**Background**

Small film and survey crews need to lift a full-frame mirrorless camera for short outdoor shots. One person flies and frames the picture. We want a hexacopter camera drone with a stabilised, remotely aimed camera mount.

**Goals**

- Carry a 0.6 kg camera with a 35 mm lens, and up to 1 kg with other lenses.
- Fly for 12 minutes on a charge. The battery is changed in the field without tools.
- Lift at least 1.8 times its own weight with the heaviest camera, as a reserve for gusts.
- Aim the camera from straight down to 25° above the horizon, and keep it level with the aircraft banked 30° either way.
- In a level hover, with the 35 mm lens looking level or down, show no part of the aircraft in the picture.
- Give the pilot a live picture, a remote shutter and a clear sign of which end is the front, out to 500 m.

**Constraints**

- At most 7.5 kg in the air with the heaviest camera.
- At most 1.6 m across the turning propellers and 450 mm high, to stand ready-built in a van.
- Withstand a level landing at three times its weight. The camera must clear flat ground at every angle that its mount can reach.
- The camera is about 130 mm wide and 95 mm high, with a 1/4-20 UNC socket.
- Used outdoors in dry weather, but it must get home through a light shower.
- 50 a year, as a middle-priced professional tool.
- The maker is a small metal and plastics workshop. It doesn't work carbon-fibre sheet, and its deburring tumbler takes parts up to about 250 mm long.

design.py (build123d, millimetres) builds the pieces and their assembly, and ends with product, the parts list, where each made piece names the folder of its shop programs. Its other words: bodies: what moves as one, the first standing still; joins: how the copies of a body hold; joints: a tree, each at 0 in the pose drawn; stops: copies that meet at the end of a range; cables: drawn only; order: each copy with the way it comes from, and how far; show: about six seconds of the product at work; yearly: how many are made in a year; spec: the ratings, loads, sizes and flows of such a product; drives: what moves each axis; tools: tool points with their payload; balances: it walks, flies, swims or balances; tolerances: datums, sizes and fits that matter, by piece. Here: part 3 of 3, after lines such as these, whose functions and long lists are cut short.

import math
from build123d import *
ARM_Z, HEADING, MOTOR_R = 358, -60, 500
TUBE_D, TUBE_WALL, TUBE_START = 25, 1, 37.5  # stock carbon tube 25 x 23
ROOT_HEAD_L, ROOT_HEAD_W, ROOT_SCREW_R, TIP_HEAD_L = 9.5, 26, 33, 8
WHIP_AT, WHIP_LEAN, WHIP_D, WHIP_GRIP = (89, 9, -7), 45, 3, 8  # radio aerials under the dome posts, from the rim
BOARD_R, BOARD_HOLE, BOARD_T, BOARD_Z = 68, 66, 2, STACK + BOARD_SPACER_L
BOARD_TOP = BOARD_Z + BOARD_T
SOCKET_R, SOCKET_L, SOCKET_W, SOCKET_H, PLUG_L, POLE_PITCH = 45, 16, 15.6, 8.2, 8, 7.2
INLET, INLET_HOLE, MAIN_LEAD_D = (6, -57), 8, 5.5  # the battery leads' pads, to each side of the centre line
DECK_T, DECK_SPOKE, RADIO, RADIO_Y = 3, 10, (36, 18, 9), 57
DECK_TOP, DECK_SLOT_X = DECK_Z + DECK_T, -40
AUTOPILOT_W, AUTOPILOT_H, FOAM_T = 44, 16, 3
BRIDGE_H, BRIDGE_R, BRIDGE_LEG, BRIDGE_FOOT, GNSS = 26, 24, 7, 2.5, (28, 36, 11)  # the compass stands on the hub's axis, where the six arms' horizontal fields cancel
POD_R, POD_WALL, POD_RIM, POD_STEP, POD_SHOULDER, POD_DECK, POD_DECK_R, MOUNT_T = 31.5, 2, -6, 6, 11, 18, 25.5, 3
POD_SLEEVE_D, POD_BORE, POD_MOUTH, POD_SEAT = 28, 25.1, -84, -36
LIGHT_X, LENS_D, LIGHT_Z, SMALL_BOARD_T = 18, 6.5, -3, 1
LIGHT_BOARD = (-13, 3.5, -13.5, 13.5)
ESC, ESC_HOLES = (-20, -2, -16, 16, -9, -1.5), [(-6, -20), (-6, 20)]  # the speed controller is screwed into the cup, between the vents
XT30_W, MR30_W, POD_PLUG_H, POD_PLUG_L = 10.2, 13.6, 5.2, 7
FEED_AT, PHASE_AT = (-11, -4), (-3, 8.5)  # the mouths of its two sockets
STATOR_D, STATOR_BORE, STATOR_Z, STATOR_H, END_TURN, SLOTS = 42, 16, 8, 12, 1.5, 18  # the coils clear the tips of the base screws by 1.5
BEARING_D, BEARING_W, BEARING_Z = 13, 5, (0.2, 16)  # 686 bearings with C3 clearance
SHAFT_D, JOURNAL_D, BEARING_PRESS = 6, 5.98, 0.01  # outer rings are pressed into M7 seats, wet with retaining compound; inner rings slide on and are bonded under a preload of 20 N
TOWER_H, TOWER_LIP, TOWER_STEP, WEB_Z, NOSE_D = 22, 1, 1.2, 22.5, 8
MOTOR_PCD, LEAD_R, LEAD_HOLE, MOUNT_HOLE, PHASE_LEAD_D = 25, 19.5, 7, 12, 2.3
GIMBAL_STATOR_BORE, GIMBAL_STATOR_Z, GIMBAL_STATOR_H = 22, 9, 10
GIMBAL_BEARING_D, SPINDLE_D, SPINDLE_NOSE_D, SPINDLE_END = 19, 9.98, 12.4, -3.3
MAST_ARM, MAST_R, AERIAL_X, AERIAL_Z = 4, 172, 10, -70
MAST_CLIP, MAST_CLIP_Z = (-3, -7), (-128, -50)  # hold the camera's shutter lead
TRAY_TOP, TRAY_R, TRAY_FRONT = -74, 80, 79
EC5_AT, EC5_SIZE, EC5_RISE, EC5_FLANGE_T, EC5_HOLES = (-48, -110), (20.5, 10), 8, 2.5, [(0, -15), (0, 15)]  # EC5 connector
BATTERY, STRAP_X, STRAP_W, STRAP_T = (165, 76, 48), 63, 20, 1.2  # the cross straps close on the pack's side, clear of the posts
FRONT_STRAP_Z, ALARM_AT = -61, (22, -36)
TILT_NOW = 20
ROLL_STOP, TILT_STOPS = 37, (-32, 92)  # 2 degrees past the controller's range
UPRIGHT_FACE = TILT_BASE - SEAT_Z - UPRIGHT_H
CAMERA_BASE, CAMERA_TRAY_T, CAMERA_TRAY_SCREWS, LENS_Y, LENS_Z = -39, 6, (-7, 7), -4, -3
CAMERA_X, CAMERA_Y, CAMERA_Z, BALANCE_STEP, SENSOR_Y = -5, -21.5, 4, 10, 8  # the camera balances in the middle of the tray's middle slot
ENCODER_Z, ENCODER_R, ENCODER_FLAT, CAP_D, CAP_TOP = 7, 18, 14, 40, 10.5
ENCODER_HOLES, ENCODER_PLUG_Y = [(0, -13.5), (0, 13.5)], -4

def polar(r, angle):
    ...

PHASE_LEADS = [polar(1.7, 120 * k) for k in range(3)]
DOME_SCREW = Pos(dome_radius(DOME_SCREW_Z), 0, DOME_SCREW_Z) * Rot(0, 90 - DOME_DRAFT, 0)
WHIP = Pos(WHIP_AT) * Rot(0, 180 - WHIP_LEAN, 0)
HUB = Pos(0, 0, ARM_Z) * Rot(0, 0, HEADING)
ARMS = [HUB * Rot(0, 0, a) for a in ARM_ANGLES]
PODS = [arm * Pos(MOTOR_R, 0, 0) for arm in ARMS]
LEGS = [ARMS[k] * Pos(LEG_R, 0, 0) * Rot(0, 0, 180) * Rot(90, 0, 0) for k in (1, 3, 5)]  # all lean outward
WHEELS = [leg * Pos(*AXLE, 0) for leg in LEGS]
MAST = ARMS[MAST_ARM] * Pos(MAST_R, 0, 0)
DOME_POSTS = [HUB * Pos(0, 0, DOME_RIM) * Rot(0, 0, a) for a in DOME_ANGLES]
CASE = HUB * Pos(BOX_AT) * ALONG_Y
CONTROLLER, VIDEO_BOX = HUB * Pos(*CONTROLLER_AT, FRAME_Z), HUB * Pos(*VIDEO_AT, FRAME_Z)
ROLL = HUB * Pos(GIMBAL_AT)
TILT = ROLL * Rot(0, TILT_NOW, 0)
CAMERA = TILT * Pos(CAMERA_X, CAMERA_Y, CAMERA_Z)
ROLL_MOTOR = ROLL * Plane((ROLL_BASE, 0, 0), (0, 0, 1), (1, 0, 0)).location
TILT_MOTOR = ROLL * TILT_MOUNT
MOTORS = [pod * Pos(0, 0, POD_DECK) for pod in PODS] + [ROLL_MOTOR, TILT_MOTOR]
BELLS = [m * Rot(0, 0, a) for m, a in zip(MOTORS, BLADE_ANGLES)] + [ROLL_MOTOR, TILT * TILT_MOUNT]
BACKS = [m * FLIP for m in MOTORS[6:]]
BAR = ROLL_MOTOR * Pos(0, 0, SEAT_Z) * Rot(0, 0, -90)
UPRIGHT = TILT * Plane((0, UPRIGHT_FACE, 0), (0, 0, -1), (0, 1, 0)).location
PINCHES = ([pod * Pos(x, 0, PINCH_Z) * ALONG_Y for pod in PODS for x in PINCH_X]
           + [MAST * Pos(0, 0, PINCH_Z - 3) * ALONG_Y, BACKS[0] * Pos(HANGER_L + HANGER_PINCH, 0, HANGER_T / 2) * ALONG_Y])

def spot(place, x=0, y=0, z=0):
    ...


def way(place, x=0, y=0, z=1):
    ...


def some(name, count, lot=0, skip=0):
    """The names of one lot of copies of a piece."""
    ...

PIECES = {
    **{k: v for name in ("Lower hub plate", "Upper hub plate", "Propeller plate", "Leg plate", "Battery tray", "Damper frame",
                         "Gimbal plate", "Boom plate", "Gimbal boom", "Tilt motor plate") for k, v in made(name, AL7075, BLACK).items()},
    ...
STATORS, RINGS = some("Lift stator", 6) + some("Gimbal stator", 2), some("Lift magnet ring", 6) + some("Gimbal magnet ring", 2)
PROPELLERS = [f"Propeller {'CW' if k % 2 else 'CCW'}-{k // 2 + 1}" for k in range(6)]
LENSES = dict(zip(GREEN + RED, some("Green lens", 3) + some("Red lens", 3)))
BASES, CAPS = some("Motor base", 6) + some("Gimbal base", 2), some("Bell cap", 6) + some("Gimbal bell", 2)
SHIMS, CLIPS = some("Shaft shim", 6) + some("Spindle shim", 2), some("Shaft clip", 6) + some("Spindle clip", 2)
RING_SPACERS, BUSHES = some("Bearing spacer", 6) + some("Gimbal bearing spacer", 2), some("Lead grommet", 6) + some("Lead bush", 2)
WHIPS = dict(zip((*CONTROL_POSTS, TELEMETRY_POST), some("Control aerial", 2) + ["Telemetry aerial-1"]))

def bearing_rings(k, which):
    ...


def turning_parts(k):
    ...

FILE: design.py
BODIES = {
    "frame": ["Lower hub plate-1"],  # with gimbal plate, boom and hanger, which sway a little on the dampers
    **{f"rotor {k + 1}": turning_parts(k) + [f"Motor shaft-{k + 1}", PROPELLERS[k], f"Propeller plate-{k + 1}", *some("Propeller screw, thread lock", 2, k)] for k in range(6)},
    **{f"wheel {k}": [f"Wheel hub-{k}", f"Tyre-{k}"] for k in (1, 2, 3)},
    "roll link": turning_parts(6) + [
        "Encoder magnet-1", "Roll bar-1", *some("Roll bar screw", 4), "Tilt arm-1", *some("Tilt arm screw", 2), *some("Cage post", 3),
        *some("Cage inner screw", 3), *some("Cage outer screw, thread lock", 3), "Tilt motor plate-1", BASES[7], *some("Base screw, thread lock", 4, 7), STATORS[7],
        *bearing_rings(7, "outer"), RING_SPACERS[7], BUSHES[7],
        *some("Encoder spacer", 2, 1), "Encoder board-2", "Encoder cap-2", *some("Encoder screw", 2, 1)],
    "cradle": turning_parts(7) + ["Encoder magnet-2", "Cradle upright-1", "Stop pin-1", *some("Upright screw", 4), "Camera tray-1", *some("Cradle screw", 2),
                                  "Inertial sensor-1", "Camera body-1", "Camera lens-1", "Camera screw-1"],
}

CLAMPED_TUBES = [f"Arm tube-{k}" for k in (1, 2, 3, 4, 5, 6, 2, 4, 6)] + ["Gimbal boom-1"]
CLAMP_PLATES = [("Lower hub plate-1", "Upper hub plate-1")] * 6 + [some("Leg plate", 2, k) for k in range(3)] + [("Boom plate-1", "Gimbal plate-1")]
JOINS = [
    # Each clamp half is set on its plate by its pegs and tacked with instant adhesive, so that it comes with the plate
    *[[half, plates[n % 2], "glue"] for k, plates in enumerate(CLAMP_PLATES) for n, half in enumerate(some("Tube clamp", 4, k))],
    *[[half, held, "clamp"] for k, held in enumerate(CLAMPED_TUBES) for half in some("Tube clamp", 4, k)],
    *[[f"Pod body-{k}", f"Arm tube-{k}", "clamp"] for k in range(1, 7)],
    ["Aerial mast-1", f"Arm tube-{MAST_ARM + 1}", "clamp"], ["Roll hanger-1", "Gimbal boom-1", "clamp"],
    *[[f"{name}-{k}", f"Arm tube-{k}", "glue"] for k in range(1, 7) for name in ("Root sleeve", "Root fitting", "Tip fitting")],
    *[[f"Leg collar-{k}", f"Arm tube-{2 * k}", "glue"] for k in (1, 2, 3)],
    *[[LENSES[k], f"Pod cup-{k + 1}", "glue"] for k in range(6)],
    *[[STATORS[k], BASES[k], "glue"] for k in range(8)], *[[BUSHES[k], BASES[k], "glue"] for k in (6, 7)],
    *[[RINGS[k], CAPS[k], "glue"] for k in range(8)],
    *[[CAPS[k], f"Motor shaft-{k + 1}", "press"] for k in range(6)], *[[BUSHES[k], BASES[k], "press"] for k in range(6)],
    *[[piece, BASES[k], "press"] for k in range(8) for piece in bearing_rings(k, "outer")],  # retaining compound holds them when the base is warm
    *[[piece, f"Motor shaft-{k + 1}", "glue"] for k in range(6) for piece in bearing_rings(k, "inner")],
    *[[piece, CAPS[k], "glue"] for k in (6, 7) for piece in (*bearing_rings(k, "inner"), f"Encoder magnet-{k - 5}")],
    *[[whip, f"Dome post-{k + 1}", "glue"] for k, whip in WHIPS.items()],
    *[[f"Dome insert-{k}", f"Dome post-{k}", "press"] for k in (1, 2, 3, 4)],  # knurled and set hot
    *[[piece, "Gimbal boom-1", "press"] for piece in (*some("Boom plug", 2), "Boom pin-1")], ["Stop pin-1", "Cradle upright-1", "press"],
    *[[piece, "Distribution board-1", "solder"] for piece in some("Arm socket", 6)],
    *[[f"{name}-1", "Electronics deck-1", "glue"] for name in ("Damping pad", "Radio receiver", "Telemetry radio")], ["Satellite receiver-1", "Compass bridge-1", "glue"],
    *[[f"{name}-1", "Damper frame-1", "glue"] for name in ("Gimbal controller", "Video converter")],
    *[[f"{name}-1", "Aerial mast-1", "glue"] for name in ("Video transmitter", "Aerial")],
    ["Flight controller-1", "Damping pad-1", "glue"], ["Inertial sensor-1", "Camera tray-1", "glue"], ["Voltage alarm-1", "Battery-1", "glue"],
    *[[piece, plate, "snap"] for piece in some("Damper", 8) for plate in ("Damper frame-1", "Gimbal plate-1")],  # buttoned in, as are the grommets
    *[[piece, "Upper hub plate-1", "snap"] for piece in some("Inlet grommet", 2)],
    ["Grommet-1", "Converter case-1", "snap"], ["Battery pad-1", "Battery tray-1", "glue"],
    *[[piece, held, "tie"] for piece in some("Battery strap", 2) for held in ("Battery-1", "Battery tray-1")],  # closed by hook and loop
    *[["Front strap-1", f"Battery post-{k}", "tie"] for k in (1, 8)],
]


# Order of assembly

UP, DOWN, OUT, IN, LEFT, RIGHT = (0, 0, 1), (0, 0, -1), (1, 0, 0), (-1, 0, 0), (0, 1, 0), (0, -1, 0)


def put(copies, place=None, side=UP, travel=45):
    step = {"put": [copies] if isinstance(copies, str) else copies}
    return step if place is None else {**step, "from": way(place, *side), "travel": travel}


def aside(name, steps, place, side=UP, travel=45):
    return [{"group": name, "steps": steps}, put("@" + name, place, side, travel)]


def motor_steps(k):
    """Builds motor k aside and screws it to its mount."""
    n, m, lift = k + 1, MOTORS[k], k < 6
    lower, upper = map(list, zip(bearing_rings(k, "outer"), bearing_rings(k, "inner")))
    bell_steps = [put(CAPS[k]), *[put(f"Motor shaft-{n}", m)] * lift, put(RINGS[k], m, DOWN)]
    steps = [put(BASES[k]), put(upper, m, DOWN), put(RING_SPACERS[k], m, DOWN), put(lower, m, DOWN), put(BUSHES[k], m, DOWN if lift else UP), put(STATORS[k], m),
             *aside(f"bell {n}", bell_steps, m), put(SHIMS[k], m, DOWN), put(CLIPS[k], BELLS[k], IN)]
    return [*aside(f"motor {n}", steps, m), put(some("Base screw, thread lock", 4, k), m, DOWN)]


def pinch_steps(count, lot=0, skip=0):
    place = PINCHES[skip + lot * count]
    return [put(some("Pinch screw", count, lot, skip), place), put(some("Pinch nut, thread lock", count, lot, skip), place, DOWN, 10)]


def arm_steps(k):
    """Builds arm k aside, lays it in its saddles and screws its root down, so that it stays there."""
    n, arm = k + 1, ARMS[k]
    # The feed and phase plugs come with their leads and are pushed in just before the cup is closed
    cup_steps = [put(f"Pod cup-{n}"), put(LENSES[k], arm), put(f"Light board-{n}", arm), put(some("Board screw", 2, k), arm),
                 put([f"Speed controller-{n}", f"Feed plug-{n}", f"Phase plug-{n}"], arm), put(some("Controller screw", 2, k), arm)]
    mast_steps = [put("Aerial mast-1", arm, OUT, 320), *pinch_steps(1, skip=12), put("Video transmitter-1", arm, LEFT), put("Aerial-1", arm, DOWN, 70)]
    steps = [put(f"Arm tube-{n}"), put(f"Root sleeve-{n}", arm, IN, 120), put(f"Root fitting-{n}", arm, IN, 60), put(f"Tip fitting-{n}", arm, OUT, 60),
             *[put(f"Leg collar-{n // 2}", arm, OUT, 140)] * (k % 2), *(mast_steps if k == MAST_ARM else []),
             *aside(f"pod {n}", [put(f"Pod body-{n}"), *motor_steps(k)], arm, OUT, 60), put(f"Key screw-{n}", arm), *pinch_steps(2, k),
             *aside(f"cup {n}", cup_steps, arm, DOWN), put(some("Cup screw", 3, k), arm, DOWN)]
    return [*aside(f"arm {n}", steps, arm), put(f"Root screw-{n}", arm, DOWN)]


def leg_steps(k):
    """The leg's two sides, each with its clamp halves, close on the arm from left and right."""
    leg, halves, plates = LEGS[k], some("Tube clamp", 4, 6 + k), some("Leg plate", 2, k)
    wheel_side = [put(plates[0]), put(halves[0::2], leg), put(some("Spacer", 2, k), leg), put(some("Spacer screw, thread lock", 2, 2 * k), leg, DOWN),
                  put([f"Wheel hub-{k + 1}", f"Tyre-{k + 1}"], leg)]
    return [*aside(f"leg {k + 1}", wheel_side, leg, DOWN), *aside(f"leg side {k + 1}", [put(plates[1]), put(halves[1::2], leg, DOWN)], leg),
            put(some("Spacer screw, thread lock", 2, 2 * k + 1), leg), put(some("Clamp screw", 4, 4 + k), leg), put(some("Clamp nut", 4, 4 + k), leg, DOWN),
            put(some("Collar screw", 2, 2 * k), leg, DOWN), put(some("Collar screw", 2, 2 * k + 1), leg)]


def encoder_steps(k):
    n, back = k + 1, BACKS[k]
    return [put(copies, back) for copies in (f"Encoder magnet-{n}", some("Encoder spacer", 2, k), f"Encoder board-{n}", f"Encoder cap-{n}", some("Encoder screw", 2, k))]

def tilt_steps():
    cradle = [put("Cradle upright-1"), put("Stop pin-1", UPRIGHT), put("Camera tray-1", UPRIGHT, DOWN), put(some("Cradle screw", 2), UPRIGHT),
              put("Inertial sensor-1", TILT, DOWN)]
    return [put("Tilt motor plate-1"), *motor_steps(7), *encoder_steps(1), put(some("Cage post", 3), TILT_MOTOR), put(some("Cage outer screw, thread lock", 3), BACKS[1]),
            put("Tilt arm-1", TILT_MOTOR), put(some("Cage inner screw", 3), TILT_MOTOR),
            *aside("camera cradle", cradle, TILT_MOTOR), put(some("Upright screw", 4), TILT_MOTOR)]


def gimbal_steps():
    roll = [put("Roll hanger-1"), *motor_steps(6), *encoder_steps(0), put("Stop post-1", BAR), put("Hanger screw, thread lock-1", BAR, DOWN),
            put("Roll bar-1", BAR), put(some("Roll bar screw", 4), BAR),
            *aside("boom", [put("Gimbal boom-1"), put("Boom pin-1", HUB)], BAR), put("Clamp screw-33", HUB, LEFT), put("Clamp nut-33", HUB, RIGHT),
            *pinch_steps(1, skip=13), put("Boom plug-1", BAR, DOWN), put("Boom plug-2", BAR)]
    halves = some("Tube clamp", 4, 9)
    suspension = [put("Gimbal plate-1"), put(halves[1::2], HUB, DOWN), put(some("Damper", 8), HUB, DOWN), put("Damper frame-1", HUB, DOWN),
                  put("Gimbal controller-1", HUB, DOWN), put(["Video converter-1", "Video plug-1"], HUB, DOWN)]
    return [*roll, *aside("suspension", suspension, HUB), *aside("boom clamp", [put("Boom plate-1"), put(halves[0::2], HUB)], HUB, DOWN, 20),
            put(some("Clamp screw", 4, 7), HUB), put(some("Clamp nut", 4, 7), HUB, DOWN, 15)]


ORDER = [
    put("Lower hub plate-1"), put(some("Tube clamp", 24)[0::2], HUB),
    *[step for k in range(6) for step in arm_steps(k)],
    *aside("upper plate", [put("Upper hub plate-1"), put(some("Inlet grommet", 2), HUB), put(some("Dome post", 4), HUB), put(some("Dome post screw", 4), HUB, DOWN),
                           *[put(f"Dome insert-{k + 1}", p * DOME_SCREW) for k, p in enumerate(DOME_POSTS)], put(some("Tube clamp", 24)[1::2], HUB, DOWN)], HUB),
    put(some("Clamp screw", 16), HUB, DOWN), put(some("Clamp nut", 16), HUB), put(some("Post screw", 8), HUB), put(some("Battery post", 8), HUB, DOWN),
    put(some("Board spacer", 4), HUB),
    # Each arm plug comes with its arm's leads and is pushed in once the board is down
    *aside("power board", [put("Distribution board-1"), *[put([f"Arm socket-{k}", f"Arm plug-{k}"], HUB) for k in range(1, 7)]], HUB),
    put(some("Board spacer", 4, 1), HUB), put("Electronics deck-1", HUB),
    put(["Damping pad-1", "Radio receiver-1", "Telemetry radio-1"], HUB), put("Flight controller-1", HUB),
    put("Compass bridge-1", HUB), put(some("Deck screw", 4), HUB), put(some("Deck nut", 4), HUB, DOWN), put("Satellite receiver-1", HUB),
    *[put(whip, DOME_POSTS[k] * WHIP, UP, 12) for k, whip in WHIPS.items()],
    *[step for k in range(3) for step in leg_steps(k)],
    # The battery plug comes with the battery and is pushed in last of all, before a flight
    *aside("tray", [put("Battery tray-1"), put("Battery pad-1", HUB), put("Battery stop-1", HUB), put(some("Battery stop screw", 2), HUB, DOWN),
                    put(some("Frame post", 4), HUB, DOWN), put(some("Frame screw, thread lock", 4), HUB),
                    put(["Battery plug-1", "Battery socket-1"], HUB), put(some("Flange screw", 2), HUB), put(some("Flange nut", 2), HUB, DOWN)], HUB, DOWN),
    *aside("converter box", [put("Converter case-1"), put("Grommet-1", HUB, DOWN), put("Converter-1", CASE), put("Converter bracket-1", CASE, DOWN),
                             put(some("Converter screw, thread lock", 2), CASE, DOWN), put("Converter cover-1", CASE),
                             put(some("Converter screw, thread lock", 2, 1), CASE)], HUB, DOWN, 60),
    put(some("Tray screw, thread lock", 8), HUB, DOWN),
    *aside("gimbal", gimbal_steps(), HUB, DOWN), put(some("Frame screw, thread lock", 4, 1), HUB, DOWN, 150),
    *aside("tilt stage", tilt_steps(), ROLL, LEFT, 20), put(some("Tilt arm screw", 2), ROLL, LEFT),
    put(["Camera body-1", "Camera lens-1"], TILT, OUT, 90), put("Camera screw-1", TILT, DOWN),
    put("Battery-1", HUB, OUT, 180), {"put": some("Battery strap", 2), "in_place": "tied"}, {"put": ["Front strap-1"], "in_place": "tied"},
    put("Voltage alarm-1", HUB, OUT),
    put("Dome-1", HUB, UP, 80), *[put(f"Dome screw-{k + 1}", p * DOME_SCREW) for k, p in enumerate(DOME_POSTS)],
    put(PROPELLERS, HUB), put(some("Propeller plate", 6), HUB), put(some("Propeller screw, thread lock", 12), HUB),
]


# Electrics
# 22.2 V, 118 A at peak: battery, EC5 pair (the isolator), two 10 AWG leads, distribution board.
#   This line has no fuse or cut-out, which would drop the aircraft. The alarm and the flight controller watch for a low battery.
#   Each of six XT60 sockets, 19 A: twisted 16 AWG pair in the tube, XT30 plug, 30 A speed controller, MR30 plug, three 18 AWG phase leads, lift stator.
#   Flight supply, fused at 2 A (0.2 A drawn): the board's own regulator. Divider: the flight controller's voltage input.
#   Payload outlet, fused at 6.3 A: converter, 3.9 A at its full output on an empty pack.
# 5 V, 1.5 A from the board's regulator: flight controller, and from it satellite receiver, radio receiver and telemetry radio, 0.7 A in all.
# 5 V, 3 A from the converter: the flight controller's second input, which takes over if the first fails.
# 12 V, 4 A from the converter: gimbal controller (1.5 A to each gimbal stator), and on to video converter and transmitter.
# 5 V, 55 mA from each speed controller: its light board. 3.3 V, 40 mA from the gimbal controller: encoder boards and inertial sensor.
# The flight controller has a signal lead to each speed controller, to the gimbal controller and to the camera's shutter.
# The pilot cuts the motors by radio; the receiver has two aerials and the telemetry radio one, all outside the hub.
# Most small leads of several cores are drawn as one cable, without their plugs
# The gimbal's loops hang free between their ends; their points are given to the nearest body

PAIR = (("red", -0.6), ("black", 0.6))


def run(place, *points, body="frame"):
    """Points of a cable, each (x, y, z) and, where it matters, its direction."""
    return [(body, spot(place, *p[:3]), way(place, *p[3]) if len(p) > 3 else None) for p in points]


def cable(d, colour, *runs):
    """A point with no direction of its own takes the one between its neighbours."""
    points = [p for r in runs for p in r]
    chord = lambda k: (Vector(points[k + 1][1]) - Vector(points[k][1])).normalized()
    return {"d": d, "finish": f"{colour} plastic", "through": [[body, at, along or way(Pos(), *(chord(k - 1) + chord(k)))] for k, (body, at, along) in enumerate(points)]}


def to_autopilot(socket):
    """Up between the deck's rear spokes to one of the flight controller's eight sockets."""
    y, z = (socket - 3.5) * (AUTOPILOT_W - 6) / 8, DECK_TOP + FOAM_T + AUTOPILOT_H / 2
    return run(HUB, (DECK_SLOT_X + 10, 0.7 * y, z - 18, IN), (DECK_SLOT_X, 0.7 * y, z - 9, UP), (DECK_SLOT_X + 10, y, z, OUT), (1 - AUTOPILOT_W / 2, y, z, OUT))


def twisted(arm, start):
    """One core of an arm's harness, from root to tip. Its loose turns pay out 40 mm when the pod's cup is lowered."""
    at = lambda x, r, angle: (x, *polar(r, angle))
    turns = [at(90 + 20 * n, 7, start / 3 + 90 * n) for n in range(17)]
    return run(arm, (*at(TUBE_START - ROOT_HEAD_L, 1.5, start), OUT), (*at(55, 1.5, start), OUT), *turns, (*at(MOTOR_R + POD_SEAT - 10, 1.5, start), OUT))


def phase_lead(pod, u, v):
    """Down from the stator and once round the pod, so that the plug is reached with the cup lowered."""
    (x, y), z = PHASE_AT, ESC[5] + POD_PLUG_H / 2
    loop = [(*polar(LEAD_R + u, -a), 7.5 - v, (*polar(1, -a - 90), 0)) for a in (25, 90, 160, 225)]
    return run(pod, (LEAD_R + u, v, POD_DECK + STATOR_Z - END_TURN, DOWN), (LEAD_R + u, v, POD_DECK - MOUNT_T, DOWN), *loop,
               (5, y + 16 + u, 5 - v, OUT), (13 + u, y + 8, 3.5 - v, RIGHT), (x + POD_PLUG_L, y - u, z - v, IN))


def arm_cables(k):
    arm, pod, plug_z, feed_z = ARMS[k], PODS[k], BOARD_TOP + SOCKET_H / 2, ESC[5] + POD_PLUG_H / 2
    power = [cable(2.8, colour, run(arm, (SOCKET_R - PLUG_L, side * POLE_PITCH / 2, plug_z, IN), (17, side * 1.5, 15, DOWN)), twisted(arm, 90 - 90 * side),
                   run(pod, (-32, side * 1.5 - 1.5, feed_z, OUT), (FEED_AT[0] - POD_PLUG_L, FEED_AT[1] + side * 2.5, feed_z, OUT)))
             for colour, side in (("red", -1), ("black", 1))]
    from_autopilot = [(body, at, [-v for v in along]) for body, at, along in reversed(to_autopilot((4, 5, 6, 3, 1, 2)[k]))]
    signal = cable(1.5, "white", from_autopilot, run(arm, (12, 0, 18, DOWN)), twisted(arm, 270), run(pod, (-32, 2.5, -1.5, OUT), (ESC[0], 5, -4, OUT)))
    phases = [cable(PHASE_LEAD_D, "black", phase_lead(pod, u, v)) for u, v in PHASE_LEADS]
    light = [cable(1, colour, run(pod, (ESC[1], y - 3, LIGHT_Z - 2.4, OUT), (LIGHT_X + LIGHT_BOARD[0], y, LIGHT_Z - 2.4, OUT))) for colour, y in PAIR]
    return [*power, signal, *phases, *light]


def aerial_lead(post, *points):
    """From a radio, round the inside of the dome and down past its rim."""
    return cable(1.2, "grey", run(HUB, *points), run(DOME_POSTS[post], (82, WHIP_AT[1], 17, (0.3, 0, -1)), (86.5, WHIP_AT[1], -1, DOWN)),
                 run(DOME_POSTS[post] * WHIP, (0, 0, 0, UP)))


def battery_cables(colour, side):
    x, y, z, pad = EC5_AT[0], EC5_AT[1] - 5 * side, TRAY_TOP + EC5_RISE, INLET[0] * side
    return [cable(MAIN_LEAD_D, colour, run(HUB, (76, -BATTERY[1] / 2, -35 - 3 * side, RIGHT), (45 + 3 * side, -92 - 3 * side, -40 - 2 * side), (x + 22, y, z + 37, IN), (x, y, z + 17, DOWN))),
            cable(MAIN_LEAD_D, colour, run(HUB, (x, y, z - 17, DOWN), (x, y, z - 28, DOWN), (x + 20, y, z - 48, OUT), (pad - 2, y + 4, z - 25, (0, 0.2, 1)),
                                           (pad, INLET[1] - 34, -21, UP), (pad, INLET[1] - 17, -4, LEFT), (pad, INLET[1], 13, UP), (pad, INLET[1], BOARD_Z, UP)))]


def tilt_lead(shift, droop):
    """From the gimbal controller down beside the roll motor, and in a slack loop under the roll bar."""
    return (run(CONTROLLER, (-19, 2 * shift, -6, IN)) + run(HUB, (-90, 66 + shift, -128), (-118, 48 + shift, -190, DOWN))
            + run(HUB, (-92, 55 + shift, -232 - droop), (-56, 82 + shift, -242 - droop), (-36, 102 + shift, -226), body="roll link"))


RADIO_Z = DECK_TOP + RADIO[2] / 2
GNSS_Z = DECK_TOP + BRIDGE_H + GNSS[2] / 2
COIL_Z = GIMBAL_STATOR_Z - END_TURN
CABLES = [
    *[c for k in range(6) for c in arm_cables(k)],
    *battery_cables("red", 1), *battery_cables("black", -1),
    # balance lead to the voltage alarm
    cable(1.5, "white", run(HUB * Pos(BATTERY[0] / 2, *ALARM_AT), (0, -13, -8, OUT), (4.5, -8.5, -8, LEFT), (4.5, -6, -8, LEFT))),
    # converter: supply, 5 V and 12 V
    cable(3, "black", run(HUB, (-10, BOARD_R - 2, BOARD_TOP + 4, LEFT), (-10, 86.5, 14, DOWN), (13, 96, -60), (18, 98, -108, DOWN), (28, 100, -120, OUT),
                          (38.4, 101, -108, UP), (38.4, 101, -91, UP))),
    cable(2, "red", run(HUB, (40, 104.4, -91, DOWN), (40, 104.4, -112, DOWN), (27, 105, -125, IN), (14, 105, -112, UP), (14, 101, -55), (5, 87, 12, UP), (5, 78, 43),
                        (5, 58, 59, RIGHT), (5, 22, 60, RIGHT))),
    cable(2.5, "black", run(HUB, (41.8, 101, -91, DOWN), (41.8, 101, -104, DOWN), (31, 95, -115, (-1, -0.4, 0))), run(CONTROLLER, (20, 6, -6, IN))),
    # flight controller: supply and battery voltage, satellite receiver, radios, gimbal commands
    cable(2, "red", run(HUB, (0, BOARD_HOLE / 2 + 1, BOARD_TOP + 2, RIGHT), (-1, 24, 36), (-12, 14, 39)), to_autopilot(7)),
    cable(2, "black", run(HUB, (GNSS[0] / 2 - 1, 0, GNSS_Z, OUT), (22, 0, GNSS_Z, OUT), (33, 0, GNSS_Z - 11, DOWN), (22, 0, GNSS_Z - 22, IN))),
    *[cable(1.5, "black", run(HUB * Rot(0, 0, a), (1 - RADIO[0] / 2, -RADIO_Y, RADIO_Z, IN), (-24, -50, 56, LEFT), (-12, -32, 58, LEFT), (-12, -22, 58, LEFT))) for a in (0, 180)],
    cable(2, "black", run(HUB, (-3, 22, 60, LEFT), (-3, 58, 59, LEFT), (-3, 78, 43), (-3, 87, 12, DOWN), (6, 108, -60), (12, 120, -126, DOWN), (2, 122, -138, IN),
                          (-8, 120, -122, UP)), run(CONTROLLER, (5, 20, -6, RIGHT))),
    # coaxial leads to the two control aerials and the telemetry aerial
    aerial_lead(0, (-RADIO[0] / 2, RADIO_Y + 4, RADIO_Z, IN), (-24, 67, 50, LEFT), (-15, 72, 47, OUT), (12, 71, 44, OUT), (42, 60, 46), (60, 50, 44)),
    aerial_lead(1, (-RADIO[0] / 2, RADIO_Y - 4, RADIO_Z, IN), (-42, 55, 50), (-64, 38, 46)),
    aerial_lead(3, (RADIO[0] / 2, -RADIO_Y, RADIO_Z, OUT), (42, -55, 50), (64, -38, 46)),
    # roll motor and encoder, tilt motor and encoder, inertial sensor
    cable(2.2, "black", run(CONTROLLER, (-19, -7, -6, IN)), run(HUB, (-90, 60, -120), (-134, 30, -148)),
          run(ROLL_MOTOR, (LEAD_R + 10, 0, -20, IN), (LEAD_R, 0, -10, UP), (LEAD_R, 0, COIL_Z, UP))),
    *[cable(1, "black", run(CONTROLLER, (-19, -14 - s, -6, IN)), run(HUB, (-90, 54 - s, -116), (-131, 32 - s, -138)),
            run(ROLL_MOTOR, (40, ENCODER_PLUG_Y + s, -7), (ENCODER_FLAT, ENCODER_PLUG_Y + s, -5.6, IN))) for s in (-1, 0, 1)],
    cable(2.2, "black", tilt_lead(0, 9), run(TILT_MOTOR, (LEAD_R + 9, 0, -14, IN), (LEAD_R, 0, -5, UP), (LEAD_R, 0, COIL_Z, UP), body="roll link")),
    *[cable(1, "black", tilt_lead(3.4 + s, 2), run(TILT_MOTOR, (30, ENCODER_PLUG_Y + s, -5.6, IN), (ENCODER_FLAT, ENCODER_PLUG_Y + s, -5.6, IN), body="roll link"))
      for s in (-1, 0, 1)],
    cable(2, "black", tilt_lead(6.8, 0)[:3], run(ROLL, (-108, 40, -28), (-76, 40, -10, UP), (-56, 44, 31, OUT), body="roll link"),
          run(TILT, (-22, UPRIGHT_FACE - 2, -4, (1, 0, -1)), (-19, UPRIGHT_FACE - 4, -26, DOWN), (-16, UPRIGHT_FACE - 10, -45), (0, SENSOR_Y + 10, -44.5, RIGHT), body="cradle")),
    # video: supply, link to the transmitter with a slack loop, and aerial lead
    *[cable(1.2, "black", run(CONTROLLER, (14, -20, s - 6, RIGHT)), run(HUB * Pos(0, 0, s), (-1, 30, -105, RIGHT), (-22, -28, -106), (-44, -38, -108)),
            run(VIDEO_BOX, (29, 17, s - 7, IN))) for _, s in PAIR],
    cable(3.5, "black", run(VIDEO_BOX, (-17, -5, -14, DOWN)), run(HUB, (-110, -56, -150), (-102, -32, -188)),
          run(ROLL, (-94, -46, 3, OUT), (-76, -14, 7), (-68, 24, 41), body="roll link"),
          run(CAMERA, (-34, 56, 2, OUT), (-20, 56, 2, OUT), (-8, 44, 2, RIGHT), body="cradle")),
    cable(2.4, "black", run(VIDEO_BOX, (10, -54, -7, RIGHT)), run(MAST, (-16, 16, -106, OUT), (12, 22, -108, OUT), (21, 13, -110, RIGHT), (12, 3.5, -112, IN), (4.5, 3.5, -112, IN))),
    cable(1.6, "black", run(MAST, (-4, 4, -91, UP), (-3, 4, -66, UP), (4, 1.6, -58, (2, -1, 0)), (AERIAL_X + 1, -3, -66, DOWN), (AERIAL_X + 1, -3, AERIAL_Z, DOWN))),
    # shutter lead: from the camera in a long loop to the mast, up its clips, and between the hub plates to the flight controller
    cable(2, "black", run(CAMERA, (-14, 44, -26, LEFT), (-22, 54, -33, (-1, 0, -1)), body="cradle"),
          run(HUB, (-58, 34, -268), (-114, -23, -292), (-130, -66, -252), (-116, -108, -187)),
          run(MAST, (*MAST_CLIP, MAST_CLIP_Z[0] - 3, UP), (*MAST_CLIP, MAST_CLIP_Z[1] + 7, UP), (-20, -15, -6, (-1, 0, 0.4)), (-70, -16, 0, IN)),
          run(ARMS[MAST_ARM] * Rot(0, 0, -30), (66, 0, 0, IN), (28, 0, 0, IN), (14, 0, 20, UP)), to_autopilot(0)),
]

ROLL_RANGE, TILT_RANGE = [-ROLL_STOP, ROLL_STOP], [a - TILT_NOW for a in TILT_STOPS]

product = {
    "name": "Hexacopter camera drone",
    "yearly": 50,
    "pieces": PIECES,
    "bodies": BODIES,
    "joins": JOINS,
    "joints": [
        *[{"name": f"rotor {k + 1}", "type": "hinge", "on": "frame", "moves": f"rotor {k + 1}", "at": spot(MOTORS[k], z=STATOR_Z), "axis": [0, 0, 1]} for k in range(6)],
        {"name": "gimbal roll", "type": "hinge", "on": "frame", "moves": "roll link", "at": spot(ROLL_MOTOR, z=STATOR_Z), "axis": way(ROLL, *OUT), "range": ROLL_RANGE},
        {"name": "gimbal tilt", "type": "hinge", "on": "roll link", "moves": "cradle", "at": spot(TILT_MOTOR, z=STATOR_Z), "axis": way(ROLL, *LEFT),
         "range": TILT_RANGE},
        *[{"name": f"wheel {k + 1}", "type": "hinge", "on": "frame", "moves": f"wheel {k + 1}", "at": spot(w), "axis": way(w)} for k, w in enumerate(WHEELS)],
    ],
    "stops": [*[{"joint": "gimbal roll", "at": a, "between": ["Roll bar-1", "Stop post-1"]} for a in ROLL_RANGE],
              *[{"joint": "gimbal tilt", "at": a, "between": ["Stop pin-1", "Tilt arm-1"]} for a in TILT_RANGE]],
    "drives": [  # lift: 0.030 N m/A at 14.4 and 19 A, which lift 17.6 and 23.4 N a rotor; gimbal: 8 ohms, 0.26 N m/A at 1.15 and 1.5 A
        *[{"joint": f"rotor {k + 1}", "by": [STATORS[k], RINGS[k]], "rated": 0.43, "peak": 0.57, "speed": 30000} for k in range(6)],
        *[{"joint": joint, "by": [STATORS[k], RINGS[k]], "rated": 0.3, "peak": 0.39, "speed": 90} for k, joint in ((6, "gimbal roll"), (7, "gimbal tilt"))],
    ],
    "tools": [{"on": "Camera body-1", "at": spot(CAMERA, 0, LENS_Y, LENS_Z), "payload_kg": 0.4}],  # on top of the 0.6 kg camera that is drawn
    "balances": True,
    "tolerances": {name: {"datums": [[MOTOR_PCD / 2, 0, 0], [0, 0, TOWER_H / 2]], "features": [{"at": [0, 0, TOWER_H / 2], "d": d - BEARING_PRESS, "size": "JS7"}]}
                   for name, d in (("Motor base", BEARING_D), ("Gimbal base", GIMBAL_BEARING_D))},  # M7 on the bearing's own size
    "cables": CABLES,
    "order": ORDER,
    "show": [
        {"light": True, "seconds": 0.5},
        *[{"move": {**{f"rotor {k + 1}": (-1) ** k * 1080 * (n + 1) for k in range(6)}, "gimbal roll": roll, "gimbal tilt": tilt}, "seconds": 1.4, "steady": True}
          for n, (roll, tilt) in enumerate([(0, 70), (25, 10), (-25, -45), (0, 0)])],
    ],
    "spec": {"grams": 6300,
             "volts": 22.2, "watts": 680, "run_hours": 0.2, "use": "outdoor", "rpm": 5000, "mates": [["Camera body-1", "1/4-20"]]},
}
